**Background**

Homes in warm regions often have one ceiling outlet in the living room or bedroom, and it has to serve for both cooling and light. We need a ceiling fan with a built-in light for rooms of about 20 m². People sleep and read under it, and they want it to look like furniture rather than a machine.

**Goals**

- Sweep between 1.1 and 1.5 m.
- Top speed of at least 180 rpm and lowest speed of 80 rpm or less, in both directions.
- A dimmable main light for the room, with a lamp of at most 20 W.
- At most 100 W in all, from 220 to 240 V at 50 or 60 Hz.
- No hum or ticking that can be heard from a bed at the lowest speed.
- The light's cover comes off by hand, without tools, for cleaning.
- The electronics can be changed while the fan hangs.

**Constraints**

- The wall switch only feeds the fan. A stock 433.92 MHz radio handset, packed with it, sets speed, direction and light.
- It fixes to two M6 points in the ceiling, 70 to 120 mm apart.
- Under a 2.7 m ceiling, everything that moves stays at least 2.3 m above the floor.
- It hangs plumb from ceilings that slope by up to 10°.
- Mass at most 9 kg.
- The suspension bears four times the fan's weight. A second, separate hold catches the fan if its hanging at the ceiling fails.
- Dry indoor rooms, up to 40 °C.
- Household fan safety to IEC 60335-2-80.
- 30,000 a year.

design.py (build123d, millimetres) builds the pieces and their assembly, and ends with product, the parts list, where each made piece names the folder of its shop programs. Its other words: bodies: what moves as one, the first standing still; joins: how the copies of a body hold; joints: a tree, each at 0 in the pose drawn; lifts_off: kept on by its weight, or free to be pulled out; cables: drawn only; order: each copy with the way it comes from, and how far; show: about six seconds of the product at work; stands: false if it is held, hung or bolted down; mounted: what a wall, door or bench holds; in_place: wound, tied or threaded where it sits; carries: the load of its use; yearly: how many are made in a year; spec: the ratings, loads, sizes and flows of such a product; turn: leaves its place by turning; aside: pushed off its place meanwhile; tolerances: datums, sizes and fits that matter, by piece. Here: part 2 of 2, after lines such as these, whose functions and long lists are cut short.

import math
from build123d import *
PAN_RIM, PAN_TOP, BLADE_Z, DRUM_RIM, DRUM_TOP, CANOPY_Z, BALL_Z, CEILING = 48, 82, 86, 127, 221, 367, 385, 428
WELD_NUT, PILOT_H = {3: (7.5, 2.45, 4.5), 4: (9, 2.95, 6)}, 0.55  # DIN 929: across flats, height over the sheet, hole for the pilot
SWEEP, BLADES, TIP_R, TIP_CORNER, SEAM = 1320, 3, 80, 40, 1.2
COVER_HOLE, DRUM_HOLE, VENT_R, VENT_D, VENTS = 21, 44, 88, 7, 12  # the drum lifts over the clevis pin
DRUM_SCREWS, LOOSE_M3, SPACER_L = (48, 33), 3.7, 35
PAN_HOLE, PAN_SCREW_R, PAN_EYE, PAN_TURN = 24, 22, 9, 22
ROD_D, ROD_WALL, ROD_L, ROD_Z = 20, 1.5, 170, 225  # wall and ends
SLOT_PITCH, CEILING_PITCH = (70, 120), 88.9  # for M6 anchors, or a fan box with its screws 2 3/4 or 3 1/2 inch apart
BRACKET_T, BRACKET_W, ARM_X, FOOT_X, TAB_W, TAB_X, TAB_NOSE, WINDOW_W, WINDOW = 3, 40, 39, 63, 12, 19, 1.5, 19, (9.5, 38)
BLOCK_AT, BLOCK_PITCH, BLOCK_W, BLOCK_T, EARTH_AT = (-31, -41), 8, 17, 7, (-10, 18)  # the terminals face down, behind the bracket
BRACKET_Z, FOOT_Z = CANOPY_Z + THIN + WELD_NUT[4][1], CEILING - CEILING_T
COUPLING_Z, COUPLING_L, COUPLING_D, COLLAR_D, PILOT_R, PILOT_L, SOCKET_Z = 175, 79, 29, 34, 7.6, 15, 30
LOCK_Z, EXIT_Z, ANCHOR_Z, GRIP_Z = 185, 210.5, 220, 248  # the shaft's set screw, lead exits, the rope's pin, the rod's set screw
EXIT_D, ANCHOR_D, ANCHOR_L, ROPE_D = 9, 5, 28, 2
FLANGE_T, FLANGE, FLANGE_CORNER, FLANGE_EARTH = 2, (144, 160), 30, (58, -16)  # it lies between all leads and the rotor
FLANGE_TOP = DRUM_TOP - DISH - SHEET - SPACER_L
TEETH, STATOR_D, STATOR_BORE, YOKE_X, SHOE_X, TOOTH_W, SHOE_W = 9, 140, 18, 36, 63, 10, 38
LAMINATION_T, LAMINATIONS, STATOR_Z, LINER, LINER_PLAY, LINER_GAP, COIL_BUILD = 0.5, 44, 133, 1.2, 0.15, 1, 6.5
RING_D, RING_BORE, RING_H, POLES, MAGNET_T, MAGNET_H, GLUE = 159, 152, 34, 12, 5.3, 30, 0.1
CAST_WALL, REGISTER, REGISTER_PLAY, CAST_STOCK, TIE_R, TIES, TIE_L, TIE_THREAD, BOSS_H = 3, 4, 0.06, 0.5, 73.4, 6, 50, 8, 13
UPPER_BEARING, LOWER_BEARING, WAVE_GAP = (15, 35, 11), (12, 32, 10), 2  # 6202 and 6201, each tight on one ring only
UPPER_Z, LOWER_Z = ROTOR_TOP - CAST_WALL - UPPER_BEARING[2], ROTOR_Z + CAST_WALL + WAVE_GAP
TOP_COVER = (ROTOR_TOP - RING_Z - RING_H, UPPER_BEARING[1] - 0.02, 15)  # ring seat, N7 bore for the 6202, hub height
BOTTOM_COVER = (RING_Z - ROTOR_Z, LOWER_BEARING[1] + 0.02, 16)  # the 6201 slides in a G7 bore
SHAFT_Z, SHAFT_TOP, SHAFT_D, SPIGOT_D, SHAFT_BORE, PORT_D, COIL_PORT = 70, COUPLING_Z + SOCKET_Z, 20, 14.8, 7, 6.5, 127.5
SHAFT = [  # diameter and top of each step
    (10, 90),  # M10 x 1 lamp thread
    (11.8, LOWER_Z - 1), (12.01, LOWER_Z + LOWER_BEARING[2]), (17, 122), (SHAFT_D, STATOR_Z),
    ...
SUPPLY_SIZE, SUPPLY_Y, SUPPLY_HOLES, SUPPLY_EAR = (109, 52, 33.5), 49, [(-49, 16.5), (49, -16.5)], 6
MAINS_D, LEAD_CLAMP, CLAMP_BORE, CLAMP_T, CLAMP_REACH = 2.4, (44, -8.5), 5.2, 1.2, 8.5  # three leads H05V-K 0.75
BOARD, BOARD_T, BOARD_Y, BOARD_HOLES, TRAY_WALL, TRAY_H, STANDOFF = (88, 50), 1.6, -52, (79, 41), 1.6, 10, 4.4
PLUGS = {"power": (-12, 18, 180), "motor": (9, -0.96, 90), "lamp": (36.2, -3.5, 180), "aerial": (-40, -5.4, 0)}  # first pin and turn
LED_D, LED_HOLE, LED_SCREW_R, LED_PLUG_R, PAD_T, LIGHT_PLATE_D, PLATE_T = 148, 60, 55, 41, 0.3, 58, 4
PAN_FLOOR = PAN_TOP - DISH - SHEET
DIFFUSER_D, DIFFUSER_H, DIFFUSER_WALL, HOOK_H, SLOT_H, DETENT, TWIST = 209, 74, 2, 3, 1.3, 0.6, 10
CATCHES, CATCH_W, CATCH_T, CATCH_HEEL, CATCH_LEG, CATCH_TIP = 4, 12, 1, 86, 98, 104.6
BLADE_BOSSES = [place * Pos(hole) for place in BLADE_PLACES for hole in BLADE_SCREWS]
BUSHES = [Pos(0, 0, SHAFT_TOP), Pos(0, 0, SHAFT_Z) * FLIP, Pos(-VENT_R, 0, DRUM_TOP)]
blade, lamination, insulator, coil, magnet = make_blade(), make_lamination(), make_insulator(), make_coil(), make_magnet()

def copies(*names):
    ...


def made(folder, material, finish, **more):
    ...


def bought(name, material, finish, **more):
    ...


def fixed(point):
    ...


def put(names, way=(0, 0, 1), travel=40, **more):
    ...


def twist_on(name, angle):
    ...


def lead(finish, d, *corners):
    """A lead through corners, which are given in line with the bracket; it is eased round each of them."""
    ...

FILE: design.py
def wiring():
    """All leads. In the rod the mains leads pass the pins on +x and the safety rope on -x; the shaft carries only 24 V"""
    def lane(k, count, radius=1.4):
        return radius * math.cos(k * math.tau / count), radius * math.sin(k * math.tau / count)

    def pole(k, x):
        return BLOCK_AT[0] + x, BLOCK_AT[1] + (1 - k) * BLOCK_PITCH, FOOT_Z - BLOCK_T / 2

    def from_block(k):
        (u, v), (x, y, z), side = lane(k, 3), pole(k, -14), (1 - k) * 2.5
        clamped = [(LEAD_CLAMP[0] + end, u, FLANGE_TOP + CLAMP_T + CLAMP_BORE / 2 + v) for end in (-9, 9)]
        return [pole(k, -BLOCK_W / 2), (x, y, z), (x, -25, z - 2.6 * k), (-30, -25, z - 2.6 * k - 4), (passage, side, BALL_Z + 22),
                (passage, side, ROD_Z + 7), (2 + v, u - 5.3, ROD_Z - 1), (2 + v, u - 5.3, ANCHOR_Z - 4), (7, u, EXIT_Z + v), (26, u, EXIT_Z + v), *clamped]

    def plug(name, along, z=EXIT_Z - 3):  # the plugs' housings are left out
        x, y, turn = PLUGS[name]
        pin = (Pos(x, BOARD_Y + y) * Rot(0, 0, turn) * Pos(along, 0)).position
        return [(pin.X, pin.Y, FLANGE_TOP + STANDOFF + BOARD_T), (pin.X, pin.Y, z + along / 2)]

    def down_shaft(k, z):
        u, v = lane(k, 5)
        return [(v - 34, -24, EXIT_Z + u), (v - 34, v, EXIT_Z + u), (u, v, EXIT_Z + u), (u, v, z + v)]

    def polar(radius, angle, z):
        return (Rot(0, 0, angle) * Pos(radius, 0, z)).position

    def coil(tooth, radius, drop=3):
        return polar(radius, tooth * 360 / TEETH, STATOR_Z - LINER - COIL_BUILD - drop)

    passage, terminals, lug_x, (lug_y, lug_z), (stud_x, stud_y) = 5.6, FLANGE_TOP + 12, -ARM_X - BRACKET_T - 2, EARTH_AT, FLANGE_EARTH
    eye = [(-passage, u, ANCHOR_Z - v) for u, v in (lane(k, 8, ANCHOR_D / 2 + ROPE_D / 2 + 0.3) for k in range(5))]
    leads = [
        lead(EARTH, MAINS_D, *from_block(1), (67, -2, terminals), (67, 8, terminals), (stud_x, 8, FLANGE_TOP + 2), (stud_x, stud_y + 11, FLANGE_TOP + 2)),
        lead(EARTH, MAINS_D, pole(1, -BLOCK_W / 2), pole(1, -19), (lug_x - 5, lug_y - 14, FOOT_Z - 12), (lug_x, lug_y, FOOT_Z - 18), (lug_x, lug_y, BRACKET_Z + lug_z + 11)),
        lead("steel", ROPE_D, (-30, 30, CEILING + 15), (-30, 30, FOOT_Z - 6), (-passage, 0, BALL_Z + 22), (-passage, 0, ROD_Z + 4),
             *eye, (-passage, -ROPE_D, ROD_Z + 4)),  # safety rope, 2.4 kN, with its eye round the anchor pin; without ferrules and ceiling hook
        lead("grey plastic", 1, *plug("aerial", 0), (-VENT_R, 0, EXIT_Z), (-VENT_R, 0, DRUM_TOP + 4),
             *[polar(VENT_R - 10, angle, DRUM_TOP + 0.5) for angle in range(170, 90, -10)]),  # aerial
    ]
    for k, colour in enumerate((LIVE, EARTH, NEUTRAL)):  # from the ceiling box and the wall switch
        x, y, z = pole(k, 14 + 3 * k)
        leads.append(lead(colour, 2.8, (3 * k - 3, -4, CEILING + 15), (3 * k - 3, -4, z), (x, -20, z), (x, y, z), pole(k, BLOCK_W / 2)))
    for side, mains, low in ((-1, LIVE, "red plastic"), (1, NEUTRAL, "black plastic")):
        tail = [(64 + 2 * side, 17, terminals), (64 + 2 * side, SUPPLY_Y + 4 * side, terminals), (54, SUPPLY_Y + 4 * side, terminals)]
        leads += [
            lead(mains, MAINS_D, *from_block(1 + side), *tail),
            lead(low, 2, *plug("power", 3.96 * (side > 0), EXIT_Z - 7), (-56, side - 28, EXIT_Z - 6 + side), *[(-x, y, z) for x, y, z in tail]),
            lead(low, 1.5, *plug("lamp", 2.5 * (side > 0)), *down_shaft(3 + (side > 0), SHAFT_Z - 8),
                 (LED_PLUG_R, side, SHAFT_Z - 10), (LED_PLUG_R, side, PAN_FLOOR - BOARD_T - 5)),
        ]
    for k, colour in enumerate(("yellow plastic", "grey plastic", "orange plastic")):
        u, v = lane(k, 5)
        leads.append(lead(colour, 1.5, *plug("motor", 3.96 * k), *down_shaft(k, COIL_PORT), (u, 15, COIL_PORT + v), coil(k + 1, 40), coil(k + 1, 40, 0)))
        for first, last in ((k + 1, k + 4), (k + 4, k + 7)):  # every third coil in series
            leads.append(lead("copper", 0.7, coil(first, 50 + 2 * k, 0), *[coil(t / 2, 44 + 2 * k) for t in range(2 * first, 2 * last + 1)], coil(last, 40, 0)))
    return leads + [lead("copper", 0.7, coil(t, 58, 0), coil(t, 58), coil(8, 58), coil(8, 58, 0)) for t in (7, 9)]  # star point


DOWN, LEFT, RIGHT = (0, 0, -1), (-1, 0, 0), (1, 0, 0)
NICKEL, ZINC, LIVE, NEUTRAL, EARTH = "brushed nickel", "zinc steel", "brown plastic", "blue plastic", "green plastic"
COUNTS = {"Lamination": LAMINATIONS, "Coil": TEETH, "Magnet": POLES, "Cover screw, thread lock": TIES, "Blade": BLADES, "Catch": CATCHES,
          "Grommet": len(BUSHES),
          **dict.fromkeys(("Blade screw, thread lock", "Blade sleeve", "Damping washer"), len(BLADE_BOSSES)),
          **dict.fromkeys(("Board screw", "Drum screw", "Drum spacer"), 4),
          **dict.fromkeys(("Pan screw", "LED screw", "Weld nut", "Stack rivet"), 3),
          **dict.fromkeys(("Ceiling screw", "Ceiling washer", "Block screw", "Canopy screw", "Canopy nut", "Keeper screw", "Earth lug", "Earth screw",
                           "Supply screw", "Earth washer", "Earth nut", "Set screw, thread lock", "Exit grommet", "Insulator", "Lamp nut"), 2)}
PIECES = {
    "Ceiling plate": made("ceiling_plate", "mild steel S235", "black zinc steel"),
    "Hanger bracket": made("hanger_bracket", "mild steel S235", "black zinc steel"),
    "Keeper": made("keeper", "mild steel S235", "black zinc steel"),
    "Canopy": made("canopy", "steel DC01", NICKEL),
    "Hanger ball": made("hanger_ball", "PA6-GF30", "black plastic"),
    "Downrod": made("downrod", "mild steel S235", NICKEL),
    "Coupling": made("coupling", "cold-heading steel C10C", ZINC,
                     threads=[{"male": False, "d": 12, "pitch": 1.25, "from": [0, 0, PILOT_L], "to": [0, 0, SOCKET_Z]}]),
    "Flange": made("flange", "steel DC01", ZINC),
    "Coupling cover": made("coupling_cover", "steel DC01", NICKEL),
    "Drum": made("drum", "steel DC01", NICKEL),
    "Board tray": made("board_tray", "ABS V0", "black plastic"),
    "Drive board": made("drive_board", "FR4", "green plastic"),
    "Shaft": made("shaft", "free-cutting steel 11SMnPb30", "steel",
                  threads=[{"male": True, "d": 12, "pitch": 1.25, "from": [0, 0, SHAFT[-2][1] - SHAFT_Z], "to": [0, 0, SHAFT[-1][1] - SHAFT_Z]}]),
    "Lamination": made("lamination", "electrical steel M400-50A", "steel"),  # the strip comes with its insulating coat on both faces
    "Insulator": made("insulator", "PA6 V0", "white plastic"),
    "Rotor ring": made("rotor_ring", "mild steel S235", "blackened steel"),
    "Magnet cage": made("magnet_cage", "PA6-GF30", "black plastic"),
    "Bottom cover": made("bottom_cover", "aluminium A380", "black paint"),
    "Top cover": made("top_cover", "aluminium A380", "black paint"),
    "Blade": made("blade", "pine", "oak"),
    "Light plate": made("light_plate", "mild steel S235", ZINC),
    "Light pan": made("light_pan", "steel DC01", NICKEL),
    "Catch": made("catch", "steel DC01", NICKEL),
    "Thermal pad": made("thermal_pad", "silicone", "grey rubber"),
    "LED board": made("led_board", "FR4", "white plastic"),
    "Diffuser": made("diffuser", "PC", "opal white plastic"),
    "Ceiling screw": {"bought": "ISO7045 M6x20"},  # into the ceiling's own M6 anchors
    "Ceiling washer": {"bought": "ISO7089 M6"},
    "Blade screw, thread lock": {"bought": "ISO7045 M6x25"},
    "Cover screw, thread lock": bought("pan head screw DIN 7985 M4 x 50", "steel", ZINC,
                                       threads=[{"male": True, "d": 4, "pitch": 0.7, "from": [0, 0, 0], "to": [0, 0, -TIE_L]}]),
    "Canopy screw": {"bought": "ISO7380 M4x8", "finish": "blackened steel"},
    "Pan screw": {"bought": "ISO7045 M4x8"},
    "Earth screw": {"bought": "ISO7045 M4x10"},
    "Earth nut": {"bought": "ISO4032 M4"},
    **{f"{use} screw": {"bought": "ISO7045 M3x10"} for use in ("Block", "Supply", "Board")},
    **{f"{use} screw": {"bought": "ISO7045 M3x6"} for use in ("Rod", "Drum", "Clamp", "LED", "Keeper")},
    "Set screw, thread lock": {"bought": "ISO4026 M4x8"},
    "Ball pin": {"bought": "ISO2338 6x35"},
    "Clip": {"bought": "DIN6799 5"},
    "Stack rivet": {"bought": "RIVET 4x22", "material": "steel", "finish": "steel"},
    "Lamp nut": {"bought": "ISO4035 M10x1"},
    **{f"Upper bearing {race} ring": {"bought": "BEARING 6202"} for race in ("inner", "outer")},  # 6202-2Z/C3
    **{f"Lower bearing {race} ring": {"bought": "BEARING 6201"} for race in ("inner", "outer")},  # 6201-2Z/C3
    "Clevis pin": bought("grooved clevis pin 6 x 35", "steel", ZINC),
    "Anchor pin": bought("slotted spring pin ISO 8752 5 x 28", "spring steel", "blackened steel"),
    "Drum spacer": bought("hexagon spacer M3 x 35, male and female", "steel", ZINC,
                          threads=[{"male": True, "d": 3, "pitch": 0.5, "from": [0, 0, 0], "to": [0, 0, -6]},
                                   {"male": False, "d": 3, "pitch": 0.5, "from": [0, 0, SPACER_L], "to": [0, 0, SPACER_L - 8]}]),
    "Blade sleeve": bought("flanged spacer sleeve 6.4 x 9 x 14.5, flange 20", "steel", ZINC),
    "Wave washer": bought("wave washer 26 x 31.5 x 0.3, free height 3", "spring steel", "blackened steel", flexible=True),
    "Lock washer": bought("toothed lock washer DIN 6797 10.5", "spring steel", ZINC),  # drawn without teeth
    "Earth washer": bought("toothed lock washer DIN 6797 4.3", "spring steel", ZINC),  # drawn without teeth
    **{name: bought(f"hexagon weld nut DIN 929 M{d}", "steel", finish,
                    threads=[{"male": False, "d": d, "pitch": pitch, "from": [0, 0, -PILOT_H], "to": [0, 0, WELD_NUT[d][1]]}])
       for name, d, pitch, finish in (("Weld nut", 3, 0.5, NICKEL), ("Canopy nut", 4, 0.7, "black zinc steel"))},
    "Lead clamp": bought("cable clamp, P-shaped, for a 5 mm bundle", "PA6 V0", "white plastic", grams=0.4),
    "Damping washer": bought("rubber washer 8.5 x 20 x 3, 50 Shore A", "rubber EPDM", "black rubber"),
    "Gap pad": bought("soft self-adhesive thermal pad 20 x 20 x 5, 3 W/mK", "silicone", "grey rubber"),
    "Grommet": bought("push-in rubber grommet for a 7 mm hole", "rubber EPDM", "black rubber"),
    "Long grommet": bought("push-in rubber grommet for a 6.5 mm hole, long neck", "rubber EPDM", "black rubber"),
    "Exit grommet": bought("push-in rubber grommet for a 9 mm hole", "rubber EPDM", "black rubber"),
    "Rod bush": bought("push-in rubber grommet for a 17 mm hole", "rubber EPDM", "black rubber"),
    "Earth lug": bought("crimp ring terminal M4", "copper", "tin"),
    "Terminal block": bought("terminal block, 3 ways, 2.5 mm2, 450 V", "PA6 V0", "white plastic", grams=9),
    "Power supply": bought("enclosed power supply 230 V to 24 V 90 W with fuse", "PC V0", "black plastic", grams=220),
    "Coil": bought("enamelled copper wire 1.0, 112 turns", "copper", "copper", grams=73),
    "Magnet": bought("ferrite arc magnet Y33, 5.3 thick, poles alternating", "ferrite", "dark grey plastic", grams=23),
}
MOUNT = [*[f"Earth {part}-1" for part in ("screw", "washer", "lug", "nut")],
         *copies("Ceiling plate", "Hanger bracket", "Canopy", "Canopy screw", "Canopy nut", "Keeper", "Keeper screw", "Terminal block", "Block screw", "Ceiling screw", "Ceiling washer")]
ROTOR = copies("Bottom cover", "Top cover", "Cover screw, thread lock", "Rotor ring", "Magnet cage", "Magnet", "Wave washer", "Upper bearing outer ring",
               "Lower bearing outer ring", "Blade", "Blade screw, thread lock", "Blade sleeve", "Damping washer")
LOWERED = {"Canopy-1": [0, 0, -100]}

product = {
    "name": "Ceiling fan with light, 132 cm",
    "yearly": 30000,
    "pieces": PIECES,

    "bodies": {"mount": MOUNT, "fan": [copy for copy in copies(*PIECES) if copy not in MOUNT + ROTOR], "rotor": ROTOR},
    "joins": [
        ["Hanger bracket-1", "Ceiling plate-1", "weld"],  # two spot welds in each foot
        *[[nut, "Hanger bracket-1", "weld"] for nut in copies("Canopy nut")],  # projection welds; they set the canopy below the ball's seat
        ["Flange-1", "Coupling-1", "weld"],  # fillet weld round the collar
        *[[catch, "Light pan-1", "weld"] for catch in copies("Catch")],  # spot welds
        *[[nut, "Light pan-1", "weld"] for nut in copies("Weld nut")],  # projection welds, before plating
        ["Anchor pin-1", "Coupling-1", "press"],
        *[[sheet, "Shaft-1", "press"] for sheet in copies("Lamination")],
        *[[coil, "Insulator-1", "linked"] for coil in copies("Coil")],
        *[[magnet, "Rotor ring-1", "glue"] for magnet in copies("Magnet")],
        ["Gap pad-1", "Flange-1", "glue"],
        ["Lower bearing inner ring-1", "Shaft-1", "press"],
        ["Upper bearing outer ring-1", "Top cover-1", "press"],
        *[[grommet, "Shaft-1", "press"] for grommet in copies("Long grommet", "Grommet")[:-1]],
        *[[grommet, "Coupling-1", "press"] for grommet in copies("Exit grommet")],
        *[[*pair, "press"] for pair in zip(copies("Damping washer"), copies("Blade sleeve"))],  # stretched on, so that it stays there overhead
        ["Grommet-3", "Drum-1", "press"],
        ["Rod bush-1", "Downrod-1", "press"],
        ["Coupling cover-1", "Drum-1", "rests"],
        *[["Diffuser-1", catch, "snap"] for catch in copies("Catch")],
    ],
    "joints": [
        {"name": "swivel", "type": "ball", "on": "mount", "moves": "fan", "at": [0, 0, BALL_Z], "axis": [0, 0, 1],
         "range": {"tilt": [-15, 15], "lean": [-15, 15], "turn": [-1, 1]}, "lifts_off": True},
        {"name": "run", "type": "hinge", "on": "fan", "moves": "rotor", "at": [0, 0, UPPER_Z], "axis": DOWN},
    ],
    "cables": wiring(),
    "order": [
        {"put": ["Shaft-1"]},
        {"group": "stack", "steps": [{"put": ["Lamination-1"]}, *map(put, copies("Lamination")[1:]), put(copies("Stack rivet"))]},
        put("@stack", travel=90), put("Insulator-1", travel=90), put("Insulator-2", DOWN, 90),
        {"put": copies("Coil"), "in_place": "wound"},
        put(["Lower bearing inner ring-1", "Lower bearing outer ring-1"], DOWN, 60),
        put("Long grommet-1", (0, 1, 0), 15), put("Grommet-1"), put("Grommet-2", DOWN),  # phase and lamp leads now stand out of the shaft's top
        {"group": "rotor cup", "steps": [
            {"put": ["Bottom cover-1"]}, put("Rotor ring-1"), put("Magnet cage-1"), put(copies("Magnet")), put("Wave washer-1", travel=60)]},
        {"group": "rotor lid", "steps": [{"put": ["Top cover-1"]}, put(["Upper bearing inner ring-1", "Upper bearing outer ring-1"], DOWN)]},
        put("@rotor cup", DOWN, 90), put("@rotor lid", travel=70), put(copies("Cover screw, thread lock"), travel=60),

        {"group": "yoke", "steps": [{"put": ["Coupling-1"]}, put("Flange-1", travel=90), put("Earth screw-2", DOWN)]},
        put("@yoke"),
        put("Set screw, thread lock-2", LEFT, 100), put("Exit grommet-1", RIGHT, 15), put("Exit grommet-2", LEFT, 15), put("Anchor pin-1", LEFT),
        # Supply and board go on, and all leads are connected, from above
        put(copies("Power supply", "Board tray", "Lead clamp", "Gap pad")), put("Drive board-1"), put(copies("Supply screw", "Board screw", "Clamp screw")),
        *[put(f"Earth {part}-2") for part in ("washer", "lug", "nut")], put(copies("Drum spacer")),
        put("Drum-1", travel=130), put([*copies("Drum screw"), "Grommet-3"]),
        put("Downrod-1"), put("Rod bush-1"), put("Clevis pin-1", (0, 1, 0)), put("Clip-1", LEFT), put("Set screw, thread lock-1", LEFT),
        put("Coupling cover-1", travel=190), put("Canopy-1"), put("Hanger ball-1"),
        put("Ball pin-1", (0, 1, 0), 100, aside={"Hanger ball-1": [0, 0, -20], **LOWERED}), put("Rod screw-1", RIGHT, 100, aside=LOWERED),
        *[put(name, DOWN) for name in ("Lamp nut-1", "Light plate-1", "Lock washer-1", "Lamp nut-2")],
        put(copies("Blade"), DOWN, 60), *[put(copies(name), DOWN) for name in ("Damping washer", "Blade sleeve", "Blade screw, thread lock")],
        {"group": "hanger", "steps": [
            {"put": ["Ceiling plate-1"]}, put("Hanger bracket-1", DOWN), put(copies("Canopy nut"), DOWN),
            put("Terminal block-1", DOWN, 70), put(copies("Block screw"), DOWN, 70),
            {"put": ["Earth screw-1"], "path": [fixed((20, 0, 0)), fixed((0, -40, 0))]}, *[put(f"Earth {part}-1", LEFT) for part in ("washer", "lug", "nut")],
            put(copies("Ceiling washer"), DOWN, 70), put(copies("Ceiling screw"), DOWN, 90)]},
        {"put": ["@hanger"], "path": [[0, 0, -20], fixed((0, -100, 0))], "aside": LOWERED},
        put("Keeper-1", (0, 1, 0), aside=LOWERED), put(copies("Keeper screw"), DOWN, aside=LOWERED),
        put(copies("Canopy screw"), DOWN),
        {"group": "pan", "steps": [{"put": ["Light pan-1"]}, put(copies("Catch"), DOWN), put(copies("Weld nut"))]},
        put(copies("Pan screw")[1:], DOWN), twist_on("@pan", PAN_TURN), put("Pan screw-1", DOWN),
        put("Thermal pad-1", DOWN), put("LED board-1", DOWN), put(copies("LED screw"), DOWN), twist_on("Diffuser-1", TWIST),
    ],
    "show": [{"light": True, "seconds": 1}, {"move": {"run": 1440}, "seconds": 5, "steady": True}],
    "stands": False,
    "mounted": copies("Ceiling plate", "Ceiling screw"),
    "carries": [{"on": ["Shaft-1"], "newtons": 320}],  # four times the fan's weight
    "spec": {"volts": 230, "watts": 90, "rpm": 210, "grams": 8000, "mates": [["Ceiling plate-1", f"holes {CEILING_PITCH}"]],
             "work": [{"drive": "run", "by": "motor", "out": "run", "travel": 360, "newtons": 1900, "rated": 1950}],
             "loads": [{"joint": "run", "newton_metres": 2}]},
    "tolerances": {  # about the sizes as drawn, which brings the journals to about g6 and k5, and the bearing pockets to N7 and G7
        "Shaft": {"features": [{"at": [d / 2, 0, z + width / 2 - SHAFT_Z], "size": band}
                               for (d, _, width), z, band in ((UPPER_BEARING, UPPER_Z, "js6"), (LOWER_BEARING, LOWER_Z, "h5"))]},
        "Rotor ring": {"features": [{"at": [(RING_D - REGISTER_PLAY) / 2, 0, RING_H / 2], "size": "h7"}]},
        **{name: {"features": [{"at": [bore / 2, 0, hub / 2], "size": "JS7"}, {"at": [RING_D / 2, 0, seat + REGISTER / 3], "size": "H7"}]}
           for name, (seat, bore, hub) in (("Top cover", TOP_COVER), ("Bottom cover", BOTTOM_COVER))}},
}
